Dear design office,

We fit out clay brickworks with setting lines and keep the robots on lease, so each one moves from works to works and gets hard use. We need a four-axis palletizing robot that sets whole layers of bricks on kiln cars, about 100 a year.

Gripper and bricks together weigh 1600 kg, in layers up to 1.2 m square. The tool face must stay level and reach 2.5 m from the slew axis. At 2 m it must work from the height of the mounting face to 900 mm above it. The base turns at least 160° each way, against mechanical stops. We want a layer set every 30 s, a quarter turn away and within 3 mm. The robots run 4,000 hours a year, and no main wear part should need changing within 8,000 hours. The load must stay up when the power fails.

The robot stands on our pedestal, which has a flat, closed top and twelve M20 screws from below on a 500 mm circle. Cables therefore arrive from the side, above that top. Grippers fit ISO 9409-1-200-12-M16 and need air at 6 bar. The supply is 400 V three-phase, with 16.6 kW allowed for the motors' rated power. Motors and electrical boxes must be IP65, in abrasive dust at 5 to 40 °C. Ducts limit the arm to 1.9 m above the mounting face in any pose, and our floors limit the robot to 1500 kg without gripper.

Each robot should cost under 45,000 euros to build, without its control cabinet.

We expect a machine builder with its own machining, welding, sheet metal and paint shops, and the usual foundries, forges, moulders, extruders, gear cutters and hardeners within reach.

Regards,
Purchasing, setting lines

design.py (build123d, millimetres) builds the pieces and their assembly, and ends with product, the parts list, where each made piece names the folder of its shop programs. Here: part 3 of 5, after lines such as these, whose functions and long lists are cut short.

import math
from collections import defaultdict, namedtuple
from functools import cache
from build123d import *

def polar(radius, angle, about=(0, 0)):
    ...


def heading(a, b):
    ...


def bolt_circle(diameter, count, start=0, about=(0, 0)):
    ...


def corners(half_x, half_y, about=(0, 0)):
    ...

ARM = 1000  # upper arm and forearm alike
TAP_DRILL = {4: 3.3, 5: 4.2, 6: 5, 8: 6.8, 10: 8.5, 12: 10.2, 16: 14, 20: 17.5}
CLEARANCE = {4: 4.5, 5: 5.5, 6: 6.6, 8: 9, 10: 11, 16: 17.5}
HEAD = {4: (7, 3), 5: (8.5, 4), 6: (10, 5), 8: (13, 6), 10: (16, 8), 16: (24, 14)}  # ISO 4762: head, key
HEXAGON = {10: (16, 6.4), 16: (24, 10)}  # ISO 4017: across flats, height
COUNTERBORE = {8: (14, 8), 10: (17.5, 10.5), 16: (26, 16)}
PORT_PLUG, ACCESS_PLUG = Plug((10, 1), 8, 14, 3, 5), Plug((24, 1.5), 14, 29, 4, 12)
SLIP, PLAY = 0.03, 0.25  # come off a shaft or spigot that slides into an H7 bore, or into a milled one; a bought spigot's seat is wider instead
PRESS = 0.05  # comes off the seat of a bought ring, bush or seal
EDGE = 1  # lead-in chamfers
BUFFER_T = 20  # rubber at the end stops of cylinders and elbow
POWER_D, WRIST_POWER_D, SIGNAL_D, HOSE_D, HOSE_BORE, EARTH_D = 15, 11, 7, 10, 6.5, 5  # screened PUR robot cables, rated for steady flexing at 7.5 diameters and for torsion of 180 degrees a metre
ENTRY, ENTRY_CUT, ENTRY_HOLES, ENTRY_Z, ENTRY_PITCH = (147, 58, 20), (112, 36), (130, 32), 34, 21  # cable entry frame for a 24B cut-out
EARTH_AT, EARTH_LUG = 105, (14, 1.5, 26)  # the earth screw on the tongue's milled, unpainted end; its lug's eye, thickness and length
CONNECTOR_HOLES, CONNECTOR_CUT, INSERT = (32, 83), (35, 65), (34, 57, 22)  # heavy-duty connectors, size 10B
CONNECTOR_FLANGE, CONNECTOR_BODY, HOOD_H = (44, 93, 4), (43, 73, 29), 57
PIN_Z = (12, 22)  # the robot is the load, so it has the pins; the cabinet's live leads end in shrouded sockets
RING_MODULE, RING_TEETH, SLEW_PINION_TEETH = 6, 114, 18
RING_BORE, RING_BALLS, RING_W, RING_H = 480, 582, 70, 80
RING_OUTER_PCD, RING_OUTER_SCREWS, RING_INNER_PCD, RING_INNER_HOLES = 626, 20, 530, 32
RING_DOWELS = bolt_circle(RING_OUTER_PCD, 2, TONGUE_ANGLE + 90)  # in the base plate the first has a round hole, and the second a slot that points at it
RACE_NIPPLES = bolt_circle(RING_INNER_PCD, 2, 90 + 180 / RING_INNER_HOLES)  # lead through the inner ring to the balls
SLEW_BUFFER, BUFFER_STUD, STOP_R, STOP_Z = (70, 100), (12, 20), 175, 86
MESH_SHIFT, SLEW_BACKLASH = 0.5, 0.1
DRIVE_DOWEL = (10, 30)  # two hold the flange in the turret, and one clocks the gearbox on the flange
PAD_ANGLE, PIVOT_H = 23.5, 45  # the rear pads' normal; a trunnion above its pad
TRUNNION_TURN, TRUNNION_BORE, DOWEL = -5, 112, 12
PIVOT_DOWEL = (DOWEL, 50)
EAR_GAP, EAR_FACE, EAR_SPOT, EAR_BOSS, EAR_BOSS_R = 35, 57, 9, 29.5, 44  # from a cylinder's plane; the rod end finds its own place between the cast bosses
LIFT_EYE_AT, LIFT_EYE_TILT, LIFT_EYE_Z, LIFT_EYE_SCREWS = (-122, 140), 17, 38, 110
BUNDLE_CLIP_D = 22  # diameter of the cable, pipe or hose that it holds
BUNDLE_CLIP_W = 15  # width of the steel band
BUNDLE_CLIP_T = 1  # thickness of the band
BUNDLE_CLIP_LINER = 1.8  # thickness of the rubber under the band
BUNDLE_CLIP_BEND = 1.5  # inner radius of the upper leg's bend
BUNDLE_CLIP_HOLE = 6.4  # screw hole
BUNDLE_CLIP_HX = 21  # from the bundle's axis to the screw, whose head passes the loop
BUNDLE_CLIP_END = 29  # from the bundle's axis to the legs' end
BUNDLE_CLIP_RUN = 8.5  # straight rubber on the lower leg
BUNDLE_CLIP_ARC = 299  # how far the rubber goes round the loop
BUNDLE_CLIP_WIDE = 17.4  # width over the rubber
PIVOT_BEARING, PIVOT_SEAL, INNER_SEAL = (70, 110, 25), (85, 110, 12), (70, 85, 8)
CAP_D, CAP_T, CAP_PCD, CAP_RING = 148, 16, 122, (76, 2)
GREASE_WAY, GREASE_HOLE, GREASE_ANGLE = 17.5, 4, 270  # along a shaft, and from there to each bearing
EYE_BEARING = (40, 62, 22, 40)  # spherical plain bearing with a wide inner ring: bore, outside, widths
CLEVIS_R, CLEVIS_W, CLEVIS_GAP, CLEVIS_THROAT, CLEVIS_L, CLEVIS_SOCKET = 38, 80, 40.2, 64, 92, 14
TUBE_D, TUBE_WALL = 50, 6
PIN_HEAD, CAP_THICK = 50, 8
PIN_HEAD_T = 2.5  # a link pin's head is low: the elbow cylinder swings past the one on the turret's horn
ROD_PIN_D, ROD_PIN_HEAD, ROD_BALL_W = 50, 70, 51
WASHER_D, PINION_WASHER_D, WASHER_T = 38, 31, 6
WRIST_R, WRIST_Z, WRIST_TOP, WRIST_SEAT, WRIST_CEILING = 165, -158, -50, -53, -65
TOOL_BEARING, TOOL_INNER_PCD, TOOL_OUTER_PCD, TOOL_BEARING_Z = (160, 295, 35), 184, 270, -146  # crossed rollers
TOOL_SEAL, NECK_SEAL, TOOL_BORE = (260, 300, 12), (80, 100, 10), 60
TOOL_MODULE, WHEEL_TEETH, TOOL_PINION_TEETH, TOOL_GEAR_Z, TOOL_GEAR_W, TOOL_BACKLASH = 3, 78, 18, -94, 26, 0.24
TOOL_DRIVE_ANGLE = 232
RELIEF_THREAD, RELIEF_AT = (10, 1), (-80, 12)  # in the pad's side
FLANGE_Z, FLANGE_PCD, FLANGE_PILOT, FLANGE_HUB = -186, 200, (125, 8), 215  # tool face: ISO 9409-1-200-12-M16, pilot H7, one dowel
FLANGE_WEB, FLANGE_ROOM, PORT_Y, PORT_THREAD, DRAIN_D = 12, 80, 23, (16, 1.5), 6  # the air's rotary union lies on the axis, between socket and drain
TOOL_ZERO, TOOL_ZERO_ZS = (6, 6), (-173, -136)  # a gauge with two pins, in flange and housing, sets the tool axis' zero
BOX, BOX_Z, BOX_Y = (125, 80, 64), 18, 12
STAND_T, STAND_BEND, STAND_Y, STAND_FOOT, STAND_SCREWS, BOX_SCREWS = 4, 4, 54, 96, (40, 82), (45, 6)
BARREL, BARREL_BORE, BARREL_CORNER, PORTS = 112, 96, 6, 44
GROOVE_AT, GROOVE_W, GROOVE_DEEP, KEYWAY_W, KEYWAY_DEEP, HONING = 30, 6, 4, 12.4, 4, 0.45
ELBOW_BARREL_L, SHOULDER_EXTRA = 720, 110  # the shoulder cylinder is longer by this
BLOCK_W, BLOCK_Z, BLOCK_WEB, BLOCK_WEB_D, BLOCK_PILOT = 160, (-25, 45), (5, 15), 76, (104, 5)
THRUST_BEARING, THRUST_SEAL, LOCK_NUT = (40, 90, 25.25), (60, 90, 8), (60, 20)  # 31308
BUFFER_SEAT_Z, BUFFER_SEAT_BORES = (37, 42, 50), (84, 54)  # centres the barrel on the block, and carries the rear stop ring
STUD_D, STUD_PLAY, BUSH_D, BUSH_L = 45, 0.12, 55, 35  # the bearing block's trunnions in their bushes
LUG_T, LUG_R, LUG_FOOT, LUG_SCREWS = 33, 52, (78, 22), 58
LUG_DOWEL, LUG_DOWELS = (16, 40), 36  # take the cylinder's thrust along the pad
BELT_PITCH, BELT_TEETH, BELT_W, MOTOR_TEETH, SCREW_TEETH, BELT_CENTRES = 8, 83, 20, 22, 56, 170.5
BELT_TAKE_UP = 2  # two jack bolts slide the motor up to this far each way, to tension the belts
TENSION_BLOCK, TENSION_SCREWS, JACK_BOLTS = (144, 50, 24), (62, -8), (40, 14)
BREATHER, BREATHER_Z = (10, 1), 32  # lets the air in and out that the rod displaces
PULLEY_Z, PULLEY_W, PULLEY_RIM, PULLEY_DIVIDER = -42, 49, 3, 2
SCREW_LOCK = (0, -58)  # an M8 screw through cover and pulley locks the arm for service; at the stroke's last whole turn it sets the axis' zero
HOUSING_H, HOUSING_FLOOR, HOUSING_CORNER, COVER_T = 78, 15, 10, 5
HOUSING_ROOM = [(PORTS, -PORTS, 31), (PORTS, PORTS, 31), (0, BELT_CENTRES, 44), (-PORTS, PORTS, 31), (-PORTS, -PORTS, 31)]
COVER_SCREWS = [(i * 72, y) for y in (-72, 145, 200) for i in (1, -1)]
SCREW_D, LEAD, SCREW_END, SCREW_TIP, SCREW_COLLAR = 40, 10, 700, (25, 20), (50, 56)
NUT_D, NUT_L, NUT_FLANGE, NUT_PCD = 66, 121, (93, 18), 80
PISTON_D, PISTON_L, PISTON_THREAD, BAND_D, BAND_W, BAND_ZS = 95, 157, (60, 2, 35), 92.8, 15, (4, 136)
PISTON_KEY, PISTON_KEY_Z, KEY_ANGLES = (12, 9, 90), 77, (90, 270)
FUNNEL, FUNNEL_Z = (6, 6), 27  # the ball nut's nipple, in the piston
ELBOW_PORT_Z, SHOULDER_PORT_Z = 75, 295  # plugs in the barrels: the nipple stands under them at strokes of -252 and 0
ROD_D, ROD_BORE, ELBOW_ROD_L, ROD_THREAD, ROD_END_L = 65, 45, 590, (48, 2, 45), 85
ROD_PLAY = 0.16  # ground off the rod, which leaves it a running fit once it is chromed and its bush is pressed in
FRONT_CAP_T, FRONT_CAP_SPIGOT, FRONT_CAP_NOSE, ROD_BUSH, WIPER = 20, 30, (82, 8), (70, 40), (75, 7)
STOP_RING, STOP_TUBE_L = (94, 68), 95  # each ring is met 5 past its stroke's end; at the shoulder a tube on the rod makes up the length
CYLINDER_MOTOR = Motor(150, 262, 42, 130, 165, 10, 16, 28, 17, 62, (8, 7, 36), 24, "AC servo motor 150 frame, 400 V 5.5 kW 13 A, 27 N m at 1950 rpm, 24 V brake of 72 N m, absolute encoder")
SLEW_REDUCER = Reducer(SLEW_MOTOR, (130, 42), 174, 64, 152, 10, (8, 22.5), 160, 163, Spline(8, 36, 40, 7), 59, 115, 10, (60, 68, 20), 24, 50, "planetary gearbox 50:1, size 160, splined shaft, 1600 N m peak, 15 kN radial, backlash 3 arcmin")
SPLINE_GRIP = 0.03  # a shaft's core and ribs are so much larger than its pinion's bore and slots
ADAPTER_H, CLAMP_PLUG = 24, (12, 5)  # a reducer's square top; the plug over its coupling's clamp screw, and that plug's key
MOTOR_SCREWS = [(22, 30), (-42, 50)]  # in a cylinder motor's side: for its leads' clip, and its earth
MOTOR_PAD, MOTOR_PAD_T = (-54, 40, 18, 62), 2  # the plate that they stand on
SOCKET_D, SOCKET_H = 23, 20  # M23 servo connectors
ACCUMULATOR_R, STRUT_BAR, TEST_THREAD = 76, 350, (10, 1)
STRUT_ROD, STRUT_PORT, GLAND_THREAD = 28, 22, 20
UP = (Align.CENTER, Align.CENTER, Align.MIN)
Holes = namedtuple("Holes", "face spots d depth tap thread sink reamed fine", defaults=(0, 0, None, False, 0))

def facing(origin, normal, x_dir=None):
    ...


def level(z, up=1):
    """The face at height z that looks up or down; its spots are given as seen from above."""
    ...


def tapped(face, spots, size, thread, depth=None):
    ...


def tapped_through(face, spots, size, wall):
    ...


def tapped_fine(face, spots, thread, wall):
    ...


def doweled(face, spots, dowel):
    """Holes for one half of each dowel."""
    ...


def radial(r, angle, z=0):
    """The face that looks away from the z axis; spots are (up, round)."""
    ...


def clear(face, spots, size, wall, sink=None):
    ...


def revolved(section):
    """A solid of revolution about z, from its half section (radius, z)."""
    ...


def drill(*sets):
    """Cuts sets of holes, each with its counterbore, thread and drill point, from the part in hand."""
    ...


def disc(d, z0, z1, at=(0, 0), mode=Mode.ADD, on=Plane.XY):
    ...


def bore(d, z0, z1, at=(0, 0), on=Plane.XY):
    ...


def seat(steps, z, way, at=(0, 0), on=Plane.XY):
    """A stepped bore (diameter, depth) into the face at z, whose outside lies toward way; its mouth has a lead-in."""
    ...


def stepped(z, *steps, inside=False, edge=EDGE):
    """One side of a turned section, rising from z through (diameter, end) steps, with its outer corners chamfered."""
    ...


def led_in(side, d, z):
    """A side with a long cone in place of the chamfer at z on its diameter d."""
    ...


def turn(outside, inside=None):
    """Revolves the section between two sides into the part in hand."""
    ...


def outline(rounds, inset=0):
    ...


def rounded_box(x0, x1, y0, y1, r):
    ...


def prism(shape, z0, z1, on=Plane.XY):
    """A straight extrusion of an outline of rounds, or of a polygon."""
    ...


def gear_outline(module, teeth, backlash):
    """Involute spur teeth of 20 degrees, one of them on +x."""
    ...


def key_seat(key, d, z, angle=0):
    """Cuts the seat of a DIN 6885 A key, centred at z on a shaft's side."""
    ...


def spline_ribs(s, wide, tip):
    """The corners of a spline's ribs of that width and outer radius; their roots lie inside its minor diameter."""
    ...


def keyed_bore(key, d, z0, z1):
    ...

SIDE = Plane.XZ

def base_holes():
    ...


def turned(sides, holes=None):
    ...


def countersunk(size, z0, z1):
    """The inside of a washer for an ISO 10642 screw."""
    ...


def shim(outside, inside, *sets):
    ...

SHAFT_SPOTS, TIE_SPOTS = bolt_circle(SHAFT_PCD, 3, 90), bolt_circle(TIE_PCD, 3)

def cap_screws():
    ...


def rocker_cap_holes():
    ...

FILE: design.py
def make_cap_shim():
    return shim(CAP_D - 1, PIVOT_SEAL[0] + 1, cap_screws())


def make_journal_shim():
    return shim(PIVOT_BEARING[0] - 2, CLEARANCE[10], rocker_cap_holes()["shaft"])


ROCKER_PLATE = led_in(stepped(0, (PIVOT_SEAL[0] - SLIP, CAP_T)), PIVOT_SEAL[0], 0), None  # presses the rocker's inner rings, and carries its outer seal


def rocker_plate_holes():
    return {"shaft": clear(level(CAP_T), SHAFT_SPOTS, 10, CAP_T, COUNTERBORE[10]), "nipple": tapped(level(CAP_T), [(0, 0)], 6, 10, CAP_T + 1)}


def make_rocker_plate():
    return turned(ROCKER_PLATE, rocker_plate_holes())


# Pins: the head bears at z = 0, and the cap is screwed to the far end
LINK_PIN = stepped(-PIN_HEAD_T, (PIN_HEAD, 0), (EYE_BEARING[0] - SLIP, CLEVIS_W)), None
ROD_PIN = stepped(-6, (ROD_PIN_HEAD, 0), (ROD_PIN_D - SLIP, 2 * EAR_FACE)), None
PIN_CAP = stepped(0, (PIN_HEAD, CAP_THICK)), countersunk(10, 0, CAP_THICK)
ROD_PIN_CAP = stepped(0, (ROD_PIN_HEAD, CAP_THICK - 3), (ROD_PIN_D + 4, CAP_THICK)), countersunk(10, 0, CAP_THICK)
END_WASHER = stepped(0, (WASHER_D, WASHER_T), edge=0.5), countersunk(8, 0, WASHER_T)
PINION_WASHER = stepped(0, (PINION_WASHER_D, WASHER_T), edge=0.3), countersunk(8, 0, WASHER_T)


def pin_holes(sides):
    return {"cap": tapped(level(sides[0][-1][1]), [(0, 0)], 10, 22)}


def make_link_pin():
    return turned(LINK_PIN, pin_holes(LINK_PIN))


def make_rod_pin():
    return turned(ROD_PIN, pin_holes(ROD_PIN))


def make_pin_cap():
    return turned(PIN_CAP)


def make_rod_pin_cap():
    return turned(ROD_PIN_CAP)


def make_end_washer():
    return turned(END_WASHER)


def make_pinion_washer():
    return turned(PINION_WASHER)


# ---- Levelling rods: a tube with a fork welded on each end; the eyes are then bored to the arms' length
CLEVIS = [(0, 0, CLEVIS_R), (CLEVIS_THROAT + 8, 10 - CLEVIS_R, 10), (CLEVIS_L - 6, -27, 6), (CLEVIS_L - 6, 27, 6), (CLEVIS_THROAT + 8, CLEVIS_R - 10, 10)]
CLEVIS_SLOT = rounded_box(-CLEVIS_R - 24, CLEVIS_THROAT, -CLEVIS_GAP / 2, CLEVIS_GAP / 2, 11)
TUBE_L = ARM - 2 * (CLEVIS_L - CLEVIS_SOCKET)


def clevis():
    with BuildPart() as fork:
        add(prism(CLEVIS, -CLEVIS_W / 2, CLEVIS_W / 2))
        add(prism(CLEVIS_SLOT, -CLEVIS_W, CLEVIS_W, SIDE), mode=Mode.SUBTRACT)
        seat([(EYE_BEARING[0], CLEVIS_W + 1)], CLEVIS_W / 2, 1)
    return fork.part


def make_fork():
    with BuildPart() as fork:
        add(clevis())
        bore(TUBE_D + 0.4, CLEVIS_L - CLEVIS_SOCKET, CLEVIS_L, on=Plane.YZ)
        bore(5, CLEVIS_THROAT - 1, CLEVIS_L, on=Plane.YZ)  # vents the tube while it is welded
    return fork.part


def make_rod_tube():
    with BuildPart() as tube:
        disc(TUBE_D, 0, TUBE_L)
        bore(TUBE_D - 2 * TUBE_WALL, 0, TUBE_L)
    return tube.part


# ---- Tool axis, at the heights that they have in the wrist housing
TOOL_BEARING_TOP = TOOL_BEARING_Z + TOOL_BEARING[2]
FLANGE_TOP = TOOL_BEARING_Z + 8
WEB_Z = FLANGE_TOP - FLANGE_WEB
TOOL_FLANGE = (
    stepped(FLANGE_Z, (TOOL_SEAL[0], TOOL_BEARING_Z - 2), (FLANGE_HUB, TOOL_BEARING_Z), (TOOL_BEARING[0] - SLIP, FLANGE_TOP)),
    [*stepped(FLANGE_Z, (FLANGE_PILOT[0], FLANGE_Z + FLANGE_PILOT[1]), (FLANGE_ROOM, WEB_Z), inside=True)[:-2], (FLANGE_ROOM / 2, WEB_Z), (0, WEB_Z), (0, FLANGE_TOP)],
)
WHEEL_TOP, WHEEL_D = TOOL_GEAR_Z + TOOL_GEAR_W, TOOL_MODULE * (WHEEL_TEETH + 2)
TOOL_WHEEL = (
    stepped(TOOL_BEARING_TOP - 8, (TOOL_BEARING[0] - SLIP, TOOL_BEARING_TOP), (FLANGE_HUB - 5, TOOL_GEAR_Z), (WHEEL_D, WHEEL_TOP), (NECK_SEAL[0], WRIST_SEAT + 3), edge=0.3),
    stepped(TOOL_BEARING_TOP - 8, (TOOL_BORE, WRIST_SEAT + 3), inside=True),
)


FLANGE_SCREWS = bolt_circle(TOOL_INNER_PCD, 12)[1:]  # the tool's dowel takes the place of the first


def tool_flange_holes():
    face = level(FLANGE_Z, -1)
    return {
        "bearing": clear(face, FLANGE_SCREWS, 10, TOOL_BEARING_Z - FLANGE_Z, (COUNTERBORE[10][0], 11)),
        "tool": tapped(face, bolt_circle(FLANGE_PCD, 12, 15), 16, 24, 29),
        "dowel": Holes(face, [(FLANGE_PCD / 2, 0)], DOWEL, 20, reamed=True),
        "ports": tapped_fine(level(FLANGE_TOP), [(0, 0), (0, -PORT_Y)], PORT_THREAD, FLANGE_WEB),
        "drain": Holes(level(FLANGE_TOP), [(0, PORT_Y)], DRAIN_D, FLANGE_WEB + 1),
        "zero": Holes(radial(TOOL_SEAL[0] / 2, 0), [(TOOL_ZERO_ZS[0], 0)], *TOOL_ZERO, reamed=True),
    }


def tool_wheel_holes():
    return {"bearing": tapped_through(level(WHEEL_TOP), FLANGE_SCREWS, 10, WHEEL_TOP - TOOL_BEARING_TOP)}


def make_tool_flange():
    return turned(TOOL_FLANGE, tool_flange_holes())


def make_tool_wheel():
    with BuildPart() as wheel:
        turn(*TOOL_WHEEL)
        with BuildSketch(Plane.XY.offset(TOOL_GEAR_Z)):
            Circle(WHEEL_D / 2 + 2)
            add(gear_outline(TOOL_MODULE, WHEEL_TEETH, TOOL_BACKLASH / 2), mode=Mode.SUBTRACT)
        extrude(amount=TOOL_GEAR_W, dir=(0, 0, 1), mode=Mode.SUBTRACT)
        drill(*tool_wheel_holes().values())
    return wheel.part


STAND_SHELF = BOX_Y - BOX[1] / 2

def make_box_stand():
    """A Z of sheet over the tool axis: foot, upright and shelf."""
    with BuildPart() as stand:
        with BuildSketch(Plane.YZ) as section:
            Polygon((STAND_FOOT, WRIST_SEAT), (STAND_FOOT, WRIST_SEAT + STAND_T), (STAND_Y + STAND_T, WRIST_SEAT + STAND_T), (STAND_Y + STAND_T, BOX_Z), (STAND_SHELF, BOX_Z), (STAND_SHELF, BOX_Z - STAND_T), (STAND_Y, BOX_Z - STAND_T), (STAND_Y, WRIST_SEAT), align=None)
            for radius, spots in ((STAND_BEND, ((STAND_Y + STAND_T, WRIST_SEAT + STAND_T), (STAND_Y, BOX_Z - STAND_T))), (STAND_BEND + STAND_T, ((STAND_Y + STAND_T, BOX_Z), (STAND_Y, WRIST_SEAT)))):
                fillet([v for v in section.vertices() if (round(v.X), round(v.Y)) in spots], radius)
        extrude(amount=BOX[0] / 2, both=True)
        for i in (1, -1):
            bore(CLEARANCE[8], WRIST_SEAT, WRIST_SEAT + STAND_T, (i * STAND_SCREWS[0], STAND_SCREWS[1]))
            bore(CLEARANCE[5], BOX_Z - STAND_T, BOX_Z, (i * BOX_SCREWS[0], BOX_SCREWS[1]))
    return stand.part


# ---- Electric cylinders
def barrel_outline():
    """A square with chamfered corners and two grooves in each side."""
    h, c, g, deep = BARREL / 2, BARREL_CORNER, GROOVE_W / 2, BARREL / 2 - GROOVE_DEEP
    side = [(h, c - h), *(p for at in (-GROOVE_AT, GROOVE_AT) for p in ((h, at - g), (deep, at - g), (deep, at + g), (h, at + g))), (h, h - c)]
    return [polar(math.hypot(*p), heading((0, 0), p) + 90 * k) for k in range(4) for p in side]


def barrel_holes(length, port_z):
    wall = (BARREL - BARREL_BORE) / 2
    return {
        **{name: tapped(face, corners(PORTS, PORTS), 10, 30, 30.5) for name, face in (("rear", level(0, -1)), ("front", level(length)))},
        "port": tapped_fine(radial(BARREL / 2, 0), [(port_z, 0)], PORT_PLUG.thread, wall),
        "breather": tapped_fine(radial(BARREL / 2, 180), [(BREATHER_Z, 0)], BREATHER, wall),
    }


def barrel_section(stock=0):
    with BuildSketch() as section:
        Polygon(*barrel_outline(), align=None)
        Circle(BARREL_BORE / 2 - stock, mode=Mode.SUBTRACT)
        with Locations(*(polar(BARREL_BORE / 2, angle) for angle in KEY_ANGLES)):
            Rectangle(KEYWAY_W, 2 * KEYWAY_DEEP, mode=Mode.SUBTRACT)
        with Locations(*corners(PORTS, PORTS)):
            Circle(TAP_DRILL[10] / 2, mode=Mode.SUBTRACT)
    return section.face()


def barrel(length, port_z):
    with BuildPart() as tube:
        extrude(barrel_section(), length, dir=(0, 0, 1))
        drill(*barrel_holes(length, port_z).values())
    return tube.part


def make_elbow_barrel():
    return barrel(ELBOW_BARREL_L, ELBOW_PORT_Z)


def make_shoulder_barrel():
    return barrel(ELBOW_BARREL_L + SHOULDER_EXTRA, SHOULDER_PORT_Z)


def rod_sides(length, tube=0):
    """Threaded into the piston at z = 0, and for the rod end at the other end. Its shoulder bears on the piston, or on a stop tube of that length."""
    d, _, long = PISTON_THREAD
    neck = [(d / 2, long), (d / 2, long + tube)] if tube else []
    r = (ROD_D - ROD_PLAY) / 2
    outside = [(d / 2 - 1.5, 0), (d / 2, 1.5), (d / 2, long - 5), (d / 2 - 1.5, long - 5), (d / 2 - 1.5, long), *neck, (r, long + tube), (r, length - EDGE), (r - EDGE, length)]
    deep = length - ROD_THREAD[2]
    return outside, [(ROD_BORE / 2, 0), (ROD_BORE / 2, deep - 9), (ROD_THREAD[0] / 2 - 1, deep - 9), (ROD_THREAD[0] / 2 - 1, deep - 4), (ROD_THREAD[0] / 2, deep - 4), (ROD_THREAD[0] / 2, length)]


def make_elbow_rod():
    return turned(rod_sides(ELBOW_ROD_L))


def make_shoulder_rod():
    return turned(rod_sides(ELBOW_ROD_L + SHOULDER_EXTRA, STOP_TUBE_L))


STOP_TUBE = stepped(0, (STOP_RING[0], STOP_TUBE_L)), stepped(0, (PISTON_THREAD[0] + PLAY, STOP_TUBE_L), inside=True, edge=0.3)


def make_stop_tube():
    return turned(STOP_TUBE)


PISTON = stepped(0, (PISTON_D, PISTON_L)), [(NUT_D / 2 + EDGE, 0), (NUT_D / 2, EDGE), (NUT_D / 2, PISTON_L - PISTON_THREAD[2]), (PISTON_THREAD[0] / 2, PISTON_L - PISTON_THREAD[2]), (PISTON_THREAD[0] / 2, PISTON_L)]
NUT_SPOTS = bolt_circle(NUT_PCD, 8, 22.5)


def piston_holes():
    return {"nut": tapped(level(0, -1), NUT_SPOTS, 8, 22.5), "nipple": tapped(radial(PISTON_D / 2, 0), [(FUNNEL_Z, 0)], FUNNEL[0], FUNNEL[1] + 3, (PISTON_D - NUT_D) / 2 + 3)}


def make_piston():
    with BuildPart() as piston:
        turn(*PISTON)
        for z in BAND_ZS:
            add(revolved(corners(5, BAND_W / 2, (BAND_D / 2 + 5, z + BAND_W / 2))), mode=Mode.SUBTRACT)
        for angle in KEY_ANGLES:
            key_seat(PISTON_KEY, PISTON_D, PISTON_KEY_Z, angle)
        drill(*piston_holes().values())
    return piston.part


def make_piston_key():
    """Two of these slide in the barrel's grooves, and take the nut's torque."""
    wide, high, long = PISTON_KEY
    with BuildPart() as key:
        with BuildSketch():
            SlotOverall(long, wide)
        extrude(amount=high)
    return key.part


TIP_GUIDE = stepped(0, (ROD_BORE - 0.5, SCREW_TIP[1])), stepped(0, (SCREW_TIP[0], SCREW_TIP[1]), inside=True, edge=0.5)


def make_tip_guide():
    return turned(TIP_GUIDE)


def make_stop_ring():
    with BuildPart() as ring:
        disc(STOP_RING[0], 0, BUFFER_T)
        bore(STOP_RING[1], 0, BUFFER_T)
    return ring.part


SPIGOT_D = BARREL_BORE - 0.3
STUD_END = BLOCK_W / 2 + BUSH_L
BUFFER_SEAT = stepped(BUFFER_SEAT_Z[0], (THRUST_BEARING[1], BLOCK_Z[1]), (SPIGOT_D, BUFFER_SEAT_Z[2]), edge=0.5), stepped(BUFFER_SEAT_Z[0], *zip(BUFFER_SEAT_BORES, BUFFER_SEAT_Z[1:]), inside=True, edge=0.5)
BLOCK_TOP = facing((0, BARREL / 2, 0), (0, 1, 0))  # toward the motor


def make_buffer_seat():
    return turned(BUFFER_SEAT)


def both_sides(at):
    return [(-at[0], at[1]), at]


def bearing_block_holes():
    lifting = {f"lifting {way}": tapped(facing((way * STUD_END, 0, 0), (way, 0, 0)), [(0, 0)], 12, 20) for way in (1, -1)}
    return {
        "barrel": clear(level(BLOCK_Z[1]), corners(PORTS, PORTS), 10, BLOCK_Z[1] - BLOCK_Z[0]),
        "tension block": tapped(BLOCK_TOP, both_sides(TENSION_SCREWS), 8, 17),
        "nipple": tapped(radial(BARREL / 2, 270), [(sum(BLOCK_WEB) / 2, 0)], 6, 10, (BARREL - BLOCK_WEB_D) / 2 + 1),
        **lifting,
    }


def make_bearing_block():
    top, bottom = BLOCK_Z[1], BLOCK_Z[0] - BLOCK_PILOT[1]
    with BuildPart() as block:
        add(prism(corners(BLOCK_W / 2, BARREL / 2), *BLOCK_Z))
        add(Rot(0, 90, 0) * turned((stepped(-STUD_END, (STUD_D - STUD_PLAY, STUD_END)), None)))
        disc(BLOCK_PILOT[0] - 0.1, bottom, BLOCK_Z[0])
        seat([(THRUST_BEARING[1] - PRESS, top - BLOCK_WEB[1]), (BLOCK_WEB_D, top - bottom)], top, 1)
        seat([(THRUST_BEARING[1] - PRESS, BLOCK_WEB[0] - bottom)], bottom, -1)
        drill(*bearing_block_holes().values())
    return block.part


def tension_block_holes():
    top, thick = level(TENSION_BLOCK[2]), TENSION_BLOCK[2]
    return {"block": clear(top, both_sides(TENSION_SCREWS), 8, thick, COUNTERBORE[8]), "jacks": tapped_through(top, both_sides(JACK_BOLTS), 10, thick)}


def make_tension_block():
    with BuildPart() as block:
        Box(*TENSION_BLOCK, align=UP)
        drill(*tension_block_holes().values())
    return block.part


def front_cap_outline():
    h, c = BARREL / 2, BARREL / 2 - BARREL_CORNER
    return [(h, -c), (h, c), (c, h), (-c, h), (-h, c), (-h, -c), (-c, -h), (c, -h)]


FRONT_CAP_TOP = FRONT_CAP_T + FRONT_CAP_NOSE[1]


def front_cap_holes():
    return {"barrel": clear(level(FRONT_CAP_T), corners(PORTS, PORTS), 10, FRONT_CAP_T, COUNTERBORE[10])}


def make_front_cap():
    with BuildPart() as cap:
        add(prism(front_cap_outline(), 0, FRONT_CAP_T))
        disc(SPIGOT_D, -FRONT_CAP_SPIGOT, 0)
        disc(FRONT_CAP_NOSE[0], FRONT_CAP_T, FRONT_CAP_TOP)
        seat([(WIPER[0] - PRESS, WIPER[1]), (ROD_BUSH[0] - PRESS, WIPER[1] + ROD_BUSH[1]), (ROD_D + 2, FRONT_CAP_TOP + FRONT_CAP_SPIGOT)], FRONT_CAP_TOP, 1)
        drill(*front_cap_holes().values())
    return cap.part


HOUSING_PLAN = rounded_box(-BLOCK_W / 2, BLOCK_W / 2, -BLOCK_W / 2, BELT_CENTRES + CYLINDER_MOTOR.frame / 2, HOUSING_CORNER)
HOUSING_BACK = BLOCK_Z[0] - HOUSING_H
SPIGOT_H, NUT_ROOM = 4, 24
MOTOR_BOLTS = bolt_circle(CYLINDER_MOTOR.pcd, 4, 45, (0, BELT_CENTRES))
HOUSING_SEATS = [((0, y), [pilot, (LOCK_NUT[0] + 17, HOUSING_FLOOR + 1)]) for y, pilot in ((0, (BLOCK_PILOT[0], BLOCK_PILOT[1] + 1)), (BELT_CENTRES, (CYLINDER_MOTOR.spigot + 2 * BELT_TAKE_UP, SPIGOT_H + 1)))]


def take_up_slots(wide):
    return [[(x, y + way * BELT_TAKE_UP, wide / 2) for way in (1, -1)] for x, y in MOTOR_BOLTS]


def belt_housing_holes():
    return {
        "barrel": clear(level(BLOCK_Z[0] - HOUSING_FLOOR, -1), corners(PORTS, PORTS), 10, HOUSING_FLOOR, COUNTERBORE[10]),
        "lock": tapped(level(BLOCK_Z[0] - HOUSING_FLOOR, -1), [SCREW_LOCK], 8, 7.5),
        "cover": tapped(level(HOUSING_BACK, -1), COVER_SCREWS, 5, 13),
    }


def make_belt_housing():
    with BuildPart() as housing:
        add(prism(HOUSING_PLAN, HOUSING_BACK, BLOCK_Z[0]))
        add(prism(HOUSING_ROOM, HOUSING_BACK, BLOCK_Z[0] - HOUSING_FLOOR), mode=Mode.SUBTRACT)
        for at, steps in HOUSING_SEATS:
            seat(steps, BLOCK_Z[0], 1, at)
        for wide, end in ((NUT_ROOM, BLOCK_Z[0] - HOUSING_FLOOR), (CLEARANCE[10], BLOCK_Z[0])):
            add([prism(slot, HOUSING_BACK, end) for slot in take_up_slots(wide)], mode=Mode.SUBTRACT)
        drill(*belt_housing_holes().values())
    return housing.part


def cover_plan():
    with BuildSketch() as plan:
        add(outline(HOUSING_PLAN))
        with Locations(*COVER_SCREWS):
            Circle(CLEARANCE[5] / 2, mode=Mode.SUBTRACT)
    return plan.face()


def belt_cover_holes():
    return {"lock": tapped_fine(level(0, -1), [SCREW_LOCK], PORT_PLUG.thread, COVER_T)}


def make_belt_cover():
    with BuildPart() as cover:
        extrude(cover_plan(), COVER_T, dir=(0, 0, 1))
        drill(*belt_cover_holes().values())
    return cover.part


# The trunnion's axis is z, and the foot lies at y = -PIVOT_H
LUG = [(0, 0, LUG_R), (5 - LUG_FOOT[0], LUG_FOOT[1] - 5 - PIVOT_H, 5), (1 - LUG_FOOT[0], 1 - PIVOT_H, 1), (LUG_FOOT[0] - 1, 1 - PIVOT_H, 1), (LUG_FOOT[0] - 5, LUG_FOOT[1] - 5 - PIVOT_H, 5)]
LUG_TOP = facing((0, LUG_FOOT[1] - PIVOT_H, 0), (0, 1, 0))
LUG_RECESSES = [[(i * x, 0, COUNTERBORE[16][0] / 2) for x in (LUG_SCREWS, LUG_FOOT[0] + 2)] for i in (1, -1)]  # for the screws' heads


def cylinder_bracket_holes():
    """The dowels are fast in the turret, and slide into the bracket."""
    dowels = doweled(facing((0, -PIVOT_H, 0), (0, -1, 0)), both_sides((LUG_DOWELS, 0)), (LUG_DOWEL[0] + SLIP, LUG_DOWEL[1]))
    return {"pad": clear(LUG_TOP, both_sides((LUG_SCREWS, 0)), 16, LUG_FOOT[1]), "dowels": dowels}


def make_cylinder_bracket():
    with BuildPart() as bracket:
        add(prism(LUG, -LUG_T / 2, LUG_T / 2))
        seat([(BUSH_D - PRESS, LUG_T + 1)], LUG_T / 2, 1)
        add([prism(recess, 0, 2 * LUG_R, LUG_TOP) for recess in LUG_RECESSES], mode=Mode.SUBTRACT)
        drill(*cylinder_bracket_holes().values())
    return bracket.part


# ---- Standard parts
def socket_screw(size, length):
    """ISO 4762."""
    head, key = HEAD[size]
    with BuildPart() as screw:
        turn([(size / 2 - 0.6, -length), (size / 2, 0.6 - length), (size / 2, 0), (head / 2, 0), (head / 2, 0.9 * size), (head / 2 - 0.09 * size, size)])
        with BuildSketch(Plane.XY.offset(size)):
            RegularPolygon(key / 2, 6, major_radius=False)
        extrude(amount=-0.55 * size, mode=Mode.SUBTRACT)
    return screw.part


def sunk_screw(size, length):
    """ISO 10642."""
    with BuildPart() as screw:
        turn([(size / 2 - 1, -length), (size / 2, 1 - length), (size / 2, -0.62 * size), (1.12 * size, 0)])
        with BuildSketch():
            RegularPolygon({8: 5, 10: 6}[size] / 2, 6, major_radius=False)
        extrude(amount=-0.44 * size, mode=Mode.SUBTRACT)
    return screw.part


def hexagon_bolt(size, length):
    """ISO 4017."""
    across, high = HEXAGON[size]
    with BuildPart() as bolt:
        turn([(size / 2 - 0.6, -length), (size / 2, 0.6 - length), (size / 2, 0)])
        with BuildSketch():
            RegularPolygon(across / 2, 6, major_radius=False)
        extrude(amount=high)
    return bolt.part


def thin_nut():
    """ISO 4035 M10."""
    with BuildPart() as nut:
        with BuildSketch():
            RegularPolygon(8, 6, major_radius=False)
            Circle(5, mode=Mode.SUBTRACT)
        extrude(amount=5)
    return nut.part


def set_screw(size, length):
    """ISO 4026."""
    with BuildPart() as screw:
        turn([(size / 2 - 0.6, -length), (size / 2, 0.6 - length), (size / 2, 0)])
        with BuildSketch():
            RegularPolygon(size / 4, 6, major_radius=False)
        extrude(amount=-0.39 * size, mode=Mode.SUBTRACT)
    return screw.part


def make_slew_buffer():
    with BuildPart() as buffer:
        disc(SLEW_BUFFER[0], 0, SLEW_BUFFER[1])
        fillet(buffer.faces().sort_by(Axis.Z)[-1].edges(), 6)
        turn(stepped(-BUFFER_STUD[1], (BUFFER_STUD[0], 2)))
    return buffer.part


def screw_plug(p):
    with BuildPart() as body:
        turn(stepped(-p.long, (p.thread[0], 0), (p.collar, p.thick), edge=0.5))
        with BuildSketch(Plane.XY.offset(p.thick)):
            RegularPolygon(p.key / 2, 6, major_radius=False)
        extrude(amount=-p.thick - 2, mode=Mode.SUBTRACT)
    return body.part


def locking_nut():
    """ISO 7040 M10."""
    with BuildPart() as nut:
        with BuildSketch():
            RegularPolygon(8, 6, major_radius=False)
        extrude(amount=8.4)
        add(revolved([(0, 8.4), (7.5, 8.4), (6.4, 11.4), (0, 11.4)]))
        bore(10, 0, 11.4)
    return nut.part


def ring(inside, outside, width, edge=0):
    return turned((stepped(0, (outside, width), edge=edge), stepped(0, (inside, width), inside=True, edge=edge)))


def parallel_key(key):
    """DIN 6885 A."""
    with BuildPart() as bar:
        with BuildSketch():
            SlotOverall(key[2], key[0])
        extrude(amount=key[1])
        chamfer(bar.faces().sort_by(Axis.Z)[0].edges() + bar.faces().sort_by(Axis.Z)[-1].edges(), 0.3)
    return bar.part


def taper_outer(d, outside, wide):
    """A taper roller bearing: the outer ring's back lies on z = 0, the inner ring's on z = wide."""
    r, deep = outside / 2, (outside - d) / 2
    return revolved([(r - 0.38 * deep, 0), (r - 1, 0), (r, 1), (r, 0.76 * wide), (r - 0.13 * deep, 0.76 * wide)])


def taper_inner(d, outside, wide):
    r, deep = outside / 2, (outside - d) / 2
    race = lambda z: (r - 0.38 * deep + 0.25 * deep * z / (0.76 * wide) - 0.03, z)
    return revolved([(d / 2, 1), (d / 2 + 0.25 * deep, 1), race(3), race(0.76 * wide), (d / 2 + 0.45 * deep, 0.84 * wide), (d / 2 + 0.45 * deep, wide), (d / 2 + 1, wide), (d / 2, wide - 1)])


def lip_seal(d, outside, wide):
    """DIN 3760: the back lies on z = wide."""
    r, big = d / 2, outside / 2
    return revolved([(big - 2, 0), (big, 0.5), (big, wide), (r + 1, wide), (r, 0.35 * wide), (r + 2, 0.2 * wide), (r + 2.6, wide - 2), (big - 2, wide - 2)])


def ball_race(d, ball, wide):
    """The inner ring of a spherical plain bearing, with extensions at both ends."""
    with BuildPart() as race:
        Sphere(ball / 2)
        disc(d + 7, -wide / 2, wide / 2)
        add(prism(corners(ball, ball), -wide / 2, wide / 2), mode=Mode.INTERSECT)
        bore(d, -wide, wide)
    return race.part


EYE_BALL, ROD_BALL = 53, 68


def make_eye_outer_ring():
    with BuildPart() as outer:
        turn(stepped(-EYE_BEARING[2] / 2, (EYE_BEARING[1], EYE_BEARING[2] / 2)))
        Sphere(EYE_BALL / 2 + 0.03, mode=Mode.SUBTRACT)
    return outer.part


def make_rod_end():
    """Its shank points to -z, and its pin lies along x."""
    with BuildPart() as eye:
        disc(112, -18, 18, on=Plane.YZ)
        fillet(eye.edges().filter_by(GeomType.CIRCLE), 4)
        turn([(ROD_THREAD[0] / 2 - 1, -ROD_END_L - ROD_THREAD[2]), (ROD_THREAD[0] / 2, 1 - ROD_END_L - ROD_THREAD[2]), (ROD_THREAD[0] / 2, -ROD_END_L), (31.5, -ROD_END_L), (31.5, -60), (16, -44)])
        Sphere(ROD_BALL / 2 + 0.03, mode=Mode.SUBTRACT)
        bore(ROD_PIN_D + 9, -18, 18, on=Plane.YZ)
    return eye.part


def flange_port(nose, mouth, lead):
    """A panel socket or an air coupling: it points to +z from its collar, and its lead comes in from behind."""
    with BuildPart() as port:
        turn(stepped(-FLANGE_WEB - 6, (lead + 3, -FLANGE_WEB), (PORT_THREAD[0], 0), (nose, 22), edge=0.5))
        with BuildSketch():
            RegularPolygon(9.5, 6, major_radius=False)
        extrude(amount=5)
        bore(mouth, 10, 22)
        if lead == HOSE_D:
            bore(HOSE_BORE, -FLANGE_WEB - 6, 10)
    return port.part


def grease_nipple(size, across):
    with BuildPart() as nipple:
        turn([(size / 2 - 0.6, -5.5), (size / 2, -4.9), (size / 2, 3), (2.45, 4.4), (2.45, 5.8), (3.25, 6.8), (3.25, 7.9), (1.6, 10.5)])
        with BuildSketch():
            RegularPolygon(across / 2, 6, major_radius=False, rotation=30)
        extrude(amount=3)
        bore(2, 10, 11)
        with Locations((0, 0, 9.6)):
            Sphere(0.9)  # the ball that closes it
        bore(2.5, -5.5, 3)
    return nipple.part


def make_funnel_nipple():
    """Screwed in flush by its slot; its mouth lies on z = 0."""
    d, long = FUNNEL
    with BuildPart() as nipple:
        turn([(d / 2 - 0.4, -long), (d / 2, 0.4 - long), (d / 2, 0)], [(1, -long), (1, -1.5), (d / 2 - 0.5, 0)])
        Box(2 * d, 1, 2, mode=Mode.SUBTRACT)
    return nipple.part


def make_test_coupling():
    """Self-closing: through it a strut's oil is filled, gauged and let down."""
    with BuildPart() as coupling:
        turn(stepped(-8, (TEST_THREAD[0], 0), (12, 14), (19, 32), edge=0.5))
        with BuildSketch():
            RegularPolygon(8.5, 6, major_radius=False)
        extrude(amount=8)
        bore(2, -8, 10)
    return coupling.part


def make_lock_nut():
    with BuildPart() as nut:
        turn(stepped(0, LOCK_NUT), stepped(0, (THRUST_BEARING[0], LOCK_NUT[1]), inside=True))
        with Locations((0, 0, LOCK_NUT[1])), PolarLocations(LOCK_NUT[0] / 2, 4):
            Box(4, 5, 12, mode=Mode.SUBTRACT)
    return nut.part


def make_breather():
    with BuildPart() as breather:
        turn([(BREATHER[0] / 2 - 0.6, -6.5), (BREATHER[0] / 2, -5.9), (BREATHER[0] / 2, 4), (4.5, 12)])
        with BuildSketch():
            RegularPolygon(6.5, 6, major_radius=False)
        extrude(amount=4)
        bore(5, -6.5, 10)
    return breather.part


def make_relief_valve():
    """Its sprung poppet lifts to let spent grease go."""
    with BuildPart() as valve:
        turn(stepped(-7, (RELIEF_THREAD[0], 1), (6, 6), edge=0.5))
        with BuildSketch():
            RegularPolygon(5.5, 6, major_radius=False)
        extrude(amount=4.5)
        bore(5, -7, 3)
    return valve.part


def make_earth_lug():
    """Its eye lies on z = 0, and its barrel points to +x."""
    eye, thick, long = EARTH_LUG
    with BuildPart() as lug:
        add(prism([(0, 0, eye / 2), (long - 11, 0, 3)], 0, thick))
        disc(EARTH_D + 1, long - 13, long, (0, (EARTH_D + 1) / 2), on=Plane.YZ)
        bore(8.4, 0, thick)
    return lug.part


def make_lifting_eye():
    with BuildPart() as eye:
        add(prism([(-LIFT_EYE_SCREWS / 2, 0, 15), (LIFT_EYE_SCREWS / 2, 0, 15)], 0, 8))
        with BuildSketch(Plane.XY.offset(8)):
            with Locations((36, 0)):
                Circle(6)
        extrude(amount=22)
        with BuildSketch(Plane.XY.offset(8)):
            with Locations((-36, 0)):
                Circle(6)
        extrude(amount=22)
        with BuildSketch(Plane.XY.offset(30)):
            with Locations((-36, 0)):
                Circle(6)
        revolve(axis=Axis((0, 0, 30), (0, 1, 0)), revolution_arc=180)
        for i in (1, -1):
            bore(CLEARANCE[10], 0, 8, (i * LIFT_EYE_SCREWS / 2, 0))
    return eye.part


CONDUIT_D, CLIP_REACH, CLIP_BAND, CLIP_LEGS = 24, 22, 2.5, 2


def make_bundle_clip_band():
    r, b = BUNDLE_CLIP_D / 2 + BUNDLE_CLIP_LINER + BUNDLE_CLIP_T / 2, BUNDLE_CLIP_BEND + BUNDLE_CLIP_T / 2  # to the middle of the band: the loop, the upper leg's bend
    zl, zu = r + BUNDLE_CLIP_T / 2, 1.5 * BUNDLE_CLIP_T + 0.2
    fall = math.asin((zl - zu - b) / (r + b))
    xb = (r + b) * math.cos(fall)
    deg = math.degrees(fall)
    with BuildPart() as band:
        with BuildLine(Plane.XZ) as path:
            Line((BUNDLE_CLIP_END, BUNDLE_CLIP_T / 2), (0, BUNDLE_CLIP_T / 2))
            CenterArc((0, zl), r, -90, -270 - deg)
            CenterArc((xb, zu + b), b, 180 - deg, 90 + deg)
            Line((xb, zu), (BUNDLE_CLIP_END, zu))
        with BuildSketch(Plane(origin=(BUNDLE_CLIP_END, 0, BUNDLE_CLIP_T / 2), x_dir=(0, 1, 0), z_dir=(-1, 0, 0))):
            Rectangle(BUNDLE_CLIP_W, BUNDLE_CLIP_T)
        sweep(path=path.line)
        with Locations((BUNDLE_CLIP_HX, 0)):
            Cylinder(BUNDLE_CLIP_HOLE / 2, 10, mode=Mode.SUBTRACT)
        fillet(band.edges().filter_by(Axis.Z).group_by(Axis.X)[-1], 0.4 * BUNDLE_CLIP_W)  # the legs' rounded ends
    return band.part


def make_bundle_clip_liner():
    r = BUNDLE_CLIP_D / 2 + BUNDLE_CLIP_LINER  # the band's inside
    zl = r + BUNDLE_CLIP_T
    with BuildPart() as liner:
        with BuildSketch(Plane.YZ) as channel:  # a channel that grips the band's edges
            with Locations((0, (BUNDLE_CLIP_T + BUNDLE_CLIP_LINER - 0.8) / 2)):
                Rectangle(BUNDLE_CLIP_WIDE, BUNDLE_CLIP_T + BUNDLE_CLIP_LINER + 0.8)
            with Locations((0, BUNDLE_CLIP_T / 2)):
                Rectangle(BUNDLE_CLIP_W + 0.1, BUNDLE_CLIP_T + 0.1, mode=Mode.SUBTRACT)
            with Locations((0, -0.5)):
                Rectangle(BUNDLE_CLIP_W - 4, 1.2, mode=Mode.SUBTRACT)
        extrude(amount=BUNDLE_CLIP_RUN)
        revolve(channel.sketch, axis=Axis((0, 0, zl), (0, 1, 0)), revolution_arc=BUNDLE_CLIP_ARC)
        split(bisect_by=Plane.XY)  # the screw presses the lips flat on the face below
    return liner.part


def make_cable_clip():
    """The screw stands at the origin; the leads run along y."""
    middle = (-CLIP_REACH, CONDUIT_D / 2 + CLIP_BAND)
    with BuildPart() as clip:
        disc(CONDUIT_D + 2 * CLIP_BAND, -7.5, 7.5, middle, on=SIDE)
        add(prism([(-CLIP_REACH, -7.5), (8, -7.5), (8, 7.5), (-CLIP_REACH, 7.5)], 0, CLIP_LEGS))
        bore(CONDUIT_D, -8, 8, middle, SIDE)
        bore(6.4, 0, CLIP_LEGS)
    return clip.part


# ---- Bearings of the slew and tool axes
def race_section(radius, z, size):
    return revolved([(radius - size, z), (radius, z - size), (radius + size, z), (radius, z + size)])


def ring_dowels():
    return doweled(level(0, -1), RING_DOWELS, PIVOT_DOWEL)


def make_slewing_outer_ring():
    with BuildPart() as outer:
        extrude(gear_outline(RING_MODULE, RING_TEETH, SLEW_BACKLASH / 2), RING_W, dir=(0, 0, 1))
        bore(RING_BALLS + 2, 0, RING_W)
        add(race_section(RING_BALLS / 2, RING_H / 2, 13.05), mode=Mode.SUBTRACT)
        drill(clear(level(RING_W), base_holes()["ring"].spots, 16, RING_W), ring_dowels())
    return outer.part


RING_THREADS = tapped(level(RING_H), bolt_circle(RING_INNER_PCD, RING_INNER_HOLES), 16, 36)

def make_slewing_inner_ring():
    with BuildPart() as inner:
        turn(stepped(RING_H - RING_W, (RING_BALLS - 2, RING_H)), stepped(RING_H - RING_W, (RING_BORE, RING_H), inside=True))
        add(race_section(RING_BALLS / 2, RING_H / 2, 13))  # the row of balls
        drill(RING_THREADS)
        for spot in RACE_NIPPLES:
            bore(TAP_DRILL[6], RING_H / 2 - 3, RING_H, spot)
            bore(GREASE_HOLE, 0, (RING_BALLS - RING_INNER_PCD) / 2 - 6, on=radial(RING_INNER_PCD / 2, heading((0, 0), spot), RING_H / 2))
    return inner.part


ROLLER_CIRCLE = (TOOL_BEARING[0] + TOOL_BEARING[1]) / 2


def make_tool_bearing_outer_ring():
    with BuildPart() as outer:
        add(ring(ROLLER_CIRCLE + 2, *TOOL_BEARING[1:], 1))
        add(race_section(ROLLER_CIRCLE / 2, TOOL_BEARING[2] / 2, 10.04), mode=Mode.SUBTRACT)
        drill(clear(level(0, -1), bolt_circle(TOOL_OUTER_PCD, 12, TOOL_DRIVE_ANGLE), 10, TOOL_BEARING[2], (17.5, 11)))
    return outer.part


def make_tool_bearing_inner_ring():
    with BuildPart() as inner:
        add(ring(TOOL_BEARING[0], ROLLER_CIRCLE - 2, TOOL_BEARING[2], 1))
        add(race_section(ROLLER_CIRCLE / 2, TOOL_BEARING[2] / 2, 10))  # the rollers
        drill(clear(level(TOOL_BEARING[2]), bolt_circle(TOOL_INNER_PCD, 12), 10, TOOL_BEARING[2]))
    return inner.part


# ---- Servo motors: the flange's face lies on z = 0, the shaft points to -z, the sockets to +x
BRAKE_L, JOURNAL = 40, 20


def sockets(m):
    """Where the power and encoder plugs seat."""
    return [Plane((m.frame / 2 + 4, y, m.length - back), (0, 0, -1), (1, 0, 0)).location for y, back in ((-0.1 * m.frame, 68), (17, 20))]


def motor_side_holes(m):
    return tapped(Plane.YZ.offset(m.frame / 2 + MOTOR_PAD_T), MOTOR_SCREWS, 6, 14)


def motor_frame(m):
    half, iron = m.frame / 2, m.length - BRAKE_L - 10
    with BuildPart() as frame:
        with BuildSketch():
            RectangleRounded(m.frame, m.frame, 7)
        extrude(amount=m.length)
        for k in range(4):
            turn_to = Rot(0, 0, 90 * k)
            near = m.pcd / 2 / math.sqrt(2) - HEAD[m.screw][0] / 2 - 1.5
            add(turn_to * prism(rounded_box(near, half + 20, near, half + 20, 8), m.flange, m.length), mode=Mode.SUBTRACT)
            for y in (-0.24, 0.24):  # grooves between the cooling ribs
                add(turn_to * prism(corners(3, 2.5, (half, y * m.frame)), 0.42 * m.frame, m.length - 4), mode=Mode.SUBTRACT)
        add(prism(corners(half + 1, half + 1), 0.42 * m.frame - 1, 0.42 * m.frame + 1) - prism(corners(half - 1, half - 1), 0, m.length), mode=Mode.SUBTRACT)
        disc(m.spigot - SLIP, -SPIGOT_H, 0)
        for place in sockets(m):
            add(place * prism(rounded_box(-15, 15, -14, 14, 3), -7, 0))
            disc(SOCKET_D, 0, SOCKET_H - 8, on=Plane(place))
        bore(m.shaft + 7.05, -SPIGOT_H, 25)
        bore(0.55 * m.frame, 25, iron - 20)
        bore(JOURNAL + 0.05, iron - 20, iron)
        bore(0.7 * m.frame, iron, m.length)
        drill(clear(level(m.flange), bolt_circle(m.pcd, 4, 45), m.screw, m.flange))
        if m is CYLINDER_MOTOR:
            add(prism(rounded_box(*MOTOR_PAD, 6), half - 1, half + MOTOR_PAD_T, Plane.YZ))
            drill(motor_side_holes(m))
    return frame.part


def motor_key_z(m):
    return m.key[2] / 2 + 3 - m.reach


def motor_rotor(m):
    iron = m.length - BRAKE_L - 10
    with BuildPart() as rotor:
        turn(stepped(-m.reach, (m.shaft, -m.collar), (m.shaft + 7, 25.1), (0.55 * m.frame - 2, iron - 20.1), (JOURNAL, m.length + 18), edge=0.5))
        key_seat(m.key, m.shaft, motor_key_z(m))
        if m is CYLINDER_MOTOR:
            drill(tapped(level(-m.reach, -1), [(0, 0)], 8, 18))
    return rotor.part


def motor_brake(m):
    return turned((stepped(m.length - BRAKE_L - 10, (0.7 * m.frame, m.length)), stepped(m.length - BRAKE_L - 10, (JOURNAL + 2, m.length), inside=True)))


def motor_encoder(m):
    return turned((stepped(m.length, (50, m.length + 22)), [(JOURNAL / 2 + 0.5, m.length), (JOURNAL / 2 + 0.5, m.length + 19), (0, m.length + 19), (0, m.length + 22)]))


def motor_cap(m):
    with BuildPart() as cap:
        with BuildSketch(Plane.XY.offset(m.length)):
            RegularPolygon(0.43 * m.frame, 8, major_radius=False, rotation=22.5)
        extrude(amount=m.cap, taper=3)
        fillet(cap.faces().sort_by(Axis.Z)[-1].edges(), 4)
        with PolarLocations(0.45 * m.frame, 4):  # ears, with their screws' heads
            Cylinder(0.045 * m.frame, m.length + 6, align=UP)
            Cylinder(0.028 * m.frame, m.length + 14, align=UP)
        split(bisect_by=Plane.XY.offset(m.length))
        bore(0.72 * m.frame, m.length, m.length + m.cap - 4)
    return cap.part


PLUG_D, ANGLE_PLUG = 28, (26, 44)


def make_angle_plug():
    """Screwed onto a motor's socket; its lead leaves along +x."""
    with BuildPart() as body:
        turn(stepped(0, (PLUG_D, 16), (PLUG_D - 4, ANGLE_PLUG[0] + 12)))
        disc(PLUG_D - 6, 0, ANGLE_PLUG[1], (0, ANGLE_PLUG[0]), on=Plane.YZ)
        bore(SOCKET_D, 0, SOCKET_H - 7)
    return body.part


# ---- Planetary reducers: the foot bears on z = 0, the output points to -z, the motor sits on top
def foot_screws(r):
    return clear(level(r.foot_h), bolt_circle(r.pcd, *r.bolts), r.screw, r.foot_h)


def foot_dowel():
    return doweled(level(0, -1), [(SLEW_REDUCER.pcd / 2, 0)], DRIVE_DOWEL)


def reducer_foot(r):
    with BuildPart() as foot:
        if r is SLEW_REDUCER:
            turn(stepped(0, (r.foot, r.foot_h)))
            drill(foot_dowel())
        else:
            add(Rot(0, 0, 45) * prism(rounded_box(-r.foot / 2, r.foot / 2, -r.foot / 2, r.foot / 2, 12), 0, r.foot_h))
        turn(stepped(-r.nose[1], (r.nose[0] - SLIP, 0)))
        bore(r.spline.major + 12.05, -r.nose[1], r.foot_h)
        drill(foot_screws(r))
    return foot.part


def reducer_threads(r):
    return tapped(level(r.height), bolt_circle(r.motor.pcd, 4, 45), r.motor.screw, 20, 20.1)


def reducer_case(r):
    m, carrier = r.motor, r.foot_h + 12
    with BuildPart() as case:
        disc(r.case, r.foot_h, r.height - ADAPTER_H)
        add(prism(rounded_box(-m.frame / 2, m.frame / 2, -m.frame / 2, m.frame / 2, 7), r.height - ADAPTER_H, r.height))
        for spot in bolt_circle(r.pcd + 2, *r.bolts):
            bore(HEAD[r.screw][0] + 3, r.foot_h, r.height, spot)
        for angle in (90, 270):
            with BuildSketch(radial(m.frame / 2, angle, r.height - ADAPTER_H / 2 - 2)):
                Circle(CLAMP_PLUG[0] / 2 + 1)
                Circle(CLAMP_PLUG[0] / 2, mode=Mode.SUBTRACT)
                RegularPolygon(CLAMP_PLUG[1] / 2, 6, major_radius=False)
            extrude(amount=-2, mode=Mode.SUBTRACT)
        bore(0.7 * r.case, r.foot_h, carrier + 0.1)
        bore(m.shaft + 22.05, carrier, r.height)
        bore(m.spigot, r.height - SPIGOT_H - 0.5, r.height)
        drill(reducer_threads(r))
    return case.part


def reducer_output(r):
    s = r.spline
    with BuildPart() as shaft:
        add(prism(spline_ribs(s, s.wide + SPLINE_GRIP, s.major), -r.reach, -r.shoulder))
        disc(s.major, -r.reach, -r.shoulder, mode=Mode.INTERSECT)
        turn(stepped(-r.reach, (s.minor + SPLINE_GRIP, -r.shoulder), (s.major + 12, r.foot_h + 0.1), (0.7 * r.case - 2, r.foot_h + 12), edge=0.5))
        bore(17, r.foot_h + 1, r.foot_h + 12)
        drill(tapped(level(-r.reach, -1), [(0, 0)], r.end, 22))
    return shaft.part


def reducer_input(r):
    """The sun wheel with its coupling for the motor's shaft."""
    m = r.motor
    with BuildPart() as sun:
        turn(stepped(r.foot_h + 1.1, (16, r.foot_h + 13), (m.shaft + 22, r.height - m.collar), edge=0.5))
        keyed_bore(m.key, m.shaft, r.height - m.reach - 1, r.height)
    return sun.part


# ---- Ball screws and belts
SCREW_SHOULDER, SCREW_TAIL = BLOCK_WEB[1] + THRUST_BEARING[2], PULLEY_Z - PULLEY_W + 1
SCREW_NUT_Z, SCREW_SHAFT = BLOCK_WEB[0] - THRUST_BEARING[2], 30


def screw_ends(extra):
    return tapped(level(SCREW_TAIL, -1), [(0, 0)], 8, 18), tapped(level(SCREW_END + extra + SCREW_TIP[1] - 0.5), [(0, 0)], 8, 18)


def ball_screw(extra):
    end = SCREW_END + extra
    with BuildPart() as screw:
        turn(stepped(SCREW_TAIL, (SCREW_SHAFT, PULLEY_Z), (THRUST_BEARING[0], SCREW_SHOULDER), SCREW_COLLAR, (SCREW_D, end), (SCREW_TIP[0], end + SCREW_TIP[1] - 0.5), edge=0.5))
        key_seat(CYLINDER_MOTOR.key, SCREW_SHAFT, BLOCK_Z[0] + motor_key_z(CYLINDER_MOTOR))
        drill(*screw_ends(extra))
    return screw.part


def ball_nut_holes():
    """The screws' heads lie flush, so the whole flange meets the stop ring."""
    return clear(level(-NUT_FLANGE[1], -1), NUT_SPOTS, 8, NUT_FLANGE[1], COUNTERBORE[8])


def make_ball_nut():
    with BuildPart() as nut:
        turn(stepped(-NUT_FLANGE[1], (NUT_FLANGE[0], 0), (NUT_D - SLIP, NUT_L), edge=0.5), [(SCREW_D / 2, -NUT_FLANGE[1]), (SCREW_D / 2, NUT_L)])
        drill(ball_nut_holes())
        bore(GREASE_HOLE, 0, NUT_D, (0, FUNNEL_Z), Plane.YZ)
    return nut.part


BELT_LAND, BELT_BACK, BELT_TOOTH = 0.69, 1.55, 2.4  # inside and outside the pitch line; a round tooth's radius
SMALL_R, LARGE_R = (teeth * BELT_PITCH / (2 * math.pi) for teeth in (MOTOR_TEETH, SCREW_TEETH))


def pulley(teeth, shaft):
    r = teeth * BELT_PITCH / (2 * math.pi) - BELT_LAND
    with BuildPart() as wheel:
        with BuildSketch():
            Circle(r)
            with PolarLocations(r - 0.6, teeth):
                Circle(BELT_TOOTH + 0.2, mode=Mode.SUBTRACT)
        extrude(amount=-PULLEY_W)
        if teeth == MOTOR_TEETH:  # flanges keep the belts on, and apart
            for top, thick in ((0, PULLEY_RIM), ((PULLEY_DIVIDER - PULLEY_W) / 2, PULLEY_DIVIDER), (PULLEY_RIM - PULLEY_W, PULLEY_RIM)):
                disc(2 * r + 8, top - thick, top)
        else:
            bore(CLEARANCE[8], -PULLEY_W, 0, SCREW_LOCK)
        keyed_bore(CYLINDER_MOTOR.key, shaft, -PULLEY_W, 0)
    return wheel.part


def make_belt():
    """Two run side by side, and either holds the load if the other breaks. It is drawn without teeth."""
    line = lambda grow: [(0, 0, LARGE_R + grow), (0, BELT_CENTRES, SMALL_R + grow)]
    with BuildPart() as belt:
        add(prism(line(BELT_BACK), -BELT_W / 2, BELT_W / 2))
        add(prism(line(-BELT_LAND), -BELT_W / 2, BELT_W / 2), mode=Mode.SUBTRACT)
    return belt.part


# ---- Hydraulic struts: x runs from the fork's pin toward the rod
def strut_port(s):
    """The accumulator's port; z points out of it."""
    return Pos(s.port, 0, 0) * Rot(s.tilt + 90, 0, 0) * Pos(0, 0, s.tube / 2 + 16)


def strut_test_point(s):
    return Pos(s.port, 0, 0) * Rot(s.test, 0, 0) * Pos(0, 0, s.tube / 2 + 8)


def add_ports(s):
    """Both lead to the oil side of the piston."""
    for at, boss, thread_d, thread_l, way in ((strut_port(s), 38, STRUT_PORT, 14, 8), (strut_test_point(s), 20, TEST_THREAD[0], 10, 3)):
        with Locations(at):
            Cylinder(boss / 2, 26, align=(Align.CENTER, Align.CENTER, Align.MAX))
            Cylinder(thread_d / 2, thread_l, align=(Align.CENTER, Align.CENTER, Align.MAX), mode=Mode.SUBTRACT)
            Cylinder(way / 2, 30, align=(Align.CENTER, Align.CENTER, Align.MAX), mode=Mode.SUBTRACT)


def strut_barrel(s):
    with BuildPart() as tube:
        add(clevis())
        disc(s.tube, CLEVIS_L - 1, s.gland + GLAND_THREAD, on=Plane.YZ)
        if s.port < s.gland:
            disc(s.tube + 6, CLEVIS_L - 1, s.port + 42, on=Plane.YZ)
            add_ports(s)
        disc(12, -s.tube / 2 - 7, s.tube / 2 + 7, (CLEVIS_L + 14, 0), on=SIDE)  # bleed or breather plugs
        bore(s.bore, CLEVIS_L + 10, s.gland + GLAND_THREAD, on=Plane.YZ)
    return tube.part


def strut_gland(s):
    with BuildPart() as gland:
        add(Rot(0, 90, 0) * turned((stepped(s.gland, (s.tube + 9, s.end - 14), (s.tube - 8, s.end), edge=3), None)))
        if s.port > s.gland:
            add_ports(s)
        bore(s.tube, s.gland, s.gland + GLAND_THREAD, on=Plane.YZ)
        bore(STRUT_ROD + 0.06, s.gland, s.end, on=Plane.YZ)
        if s.port > s.gland:
            bore(s.bore - 8, s.gland, s.port + 6, on=Plane.YZ)
    return gland.part


def strut_rod(s):
    """From its eye at the origin back along -x to the piston."""
    with BuildPart() as rod:
        disc(88, -16, 16)
        fillet(rod.edges().filter_by(GeomType.CIRCLE), 5)
        disc(STRUT_ROD + 3, -64, -36, on=Plane.YZ)
        disc(STRUT_ROD, -s.rod, -60, on=Plane.YZ)
        disc(s.bore - 0.08, -s.rod - 30, -s.rod, on=Plane.YZ)
        Sphere(EYE_BALL / 2 + 0.03, mode=Mode.SUBTRACT)
        bore(EYE_BEARING[0] + 8, -16, 16)
    return rod.part


def accumulator(s):
    """A welded diaphragm accumulator, standing on its port."""
    centre = s.neck + s.shell / 2
    with BuildPart() as ball:
        with Locations((0, 0, centre)):
            Cylinder(ACCUMULATOR_R, s.shell)
        fillet(ball.edges().filter_by(GeomType.CIRCLE), 0.72 * ACCUMULATOR_R)
        disc(2 * ACCUMULATOR_R + 2, centre - 4, centre + 4)  # the weld
        disc(STRUT_PORT, -12, 0)
        disc(40, 0, centre)
        disc(22, centre, s.neck + s.shell + 25)  # the gas valve's cap, with the burst disc
    return ball.part


# ---- Connectors, box and test weight
def oblong(size, corner, z0, z1):
    return prism(rounded_box(-size[0] / 2, size[0] / 2, -size[1] / 2, size[1] / 2, corner), z0, z1)


def hood_bolts():
    """The hood's locking bolts, which the housing's levers hook over."""
    wide, _, high = CONNECTOR_BODY
    return [prism([(y, high + 10, 3)], -wide / 2 - 3, wide / 2 + 3, Plane.YZ) for y in (-18, 18)]


def add_contacts(pins, mode):
    for d, *grid in pins:
        with Locations((0, 0, PIN_Z[0])), GridLocations(*grid):
            Cylinder(d / 2, PIN_Z[1] - PIN_Z[0], align=UP, mode=mode)


def connector_base(pins):
    """Bulkhead housing of size 10B with its male insert and lever; z points out of the plate."""
    wide, _, high = CONNECTOR_BODY
    with BuildPart() as base:
        add(oblong(CONNECTOR_FLANGE, 4, 0, CONNECTOR_FLANGE[2]))
        add(oblong(CONNECTOR_BODY, 4, CONNECTOR_FLANGE[2], high))
        for i in (1, -1):
            add(prism(corners(1.5, 27, (i * (wide + 3) / 2, 0)), 12, high + 17))
        add(hood_bolts(), mode=Mode.SUBTRACT)
        add(oblong(INSERT, 2, -INSERT[2], 0))
        add(oblong(CONNECTOR_CUT, 2, PIN_Z[0], high), mode=Mode.SUBTRACT)
        add_contacts(pins, Mode.ADD)
        for spot in corners(CONNECTOR_HOLES[0] / 2, CONNECTOR_HOLES[1] / 2):
            bore(CLEARANCE[4], 0, CONNECTOR_FLANGE[2], spot)
    return base.part


def connector_hood(pins):
    """The end of the cabinet's lead, with its female insert."""
    wide, long, high = CONNECTOR_BODY
    with BuildPart() as hood:
        add(oblong((wide - 0.2, long), 6, high, high + HOOD_H))
        fillet(hood.faces().sort_by(Axis.Z)[-1].edges(), 5)
        add(hood_bolts())
        add(oblong(INSERT, 2, PIN_Z[0] + 1, high))
        add_contacts(pins, Mode.SUBTRACT)
        with BuildSketch(SIDE.offset(long / 2)):  # the lead's gland
            with Locations((0, high + HOOD_H - 22)):
                RegularPolygon(12, 6, major_radius=False, rotation=30)
        extrude(amount=7)
        disc(23, long / 2, long / 2 + 20, (0, high + HOOD_H - 22), on=SIDE)
    return hood.part


def entry_spot(lane):
    return ENTRY_PITCH * lane.entry[0], ENTRY_Z + ENTRY_PITCH * lane.entry[1] / 2
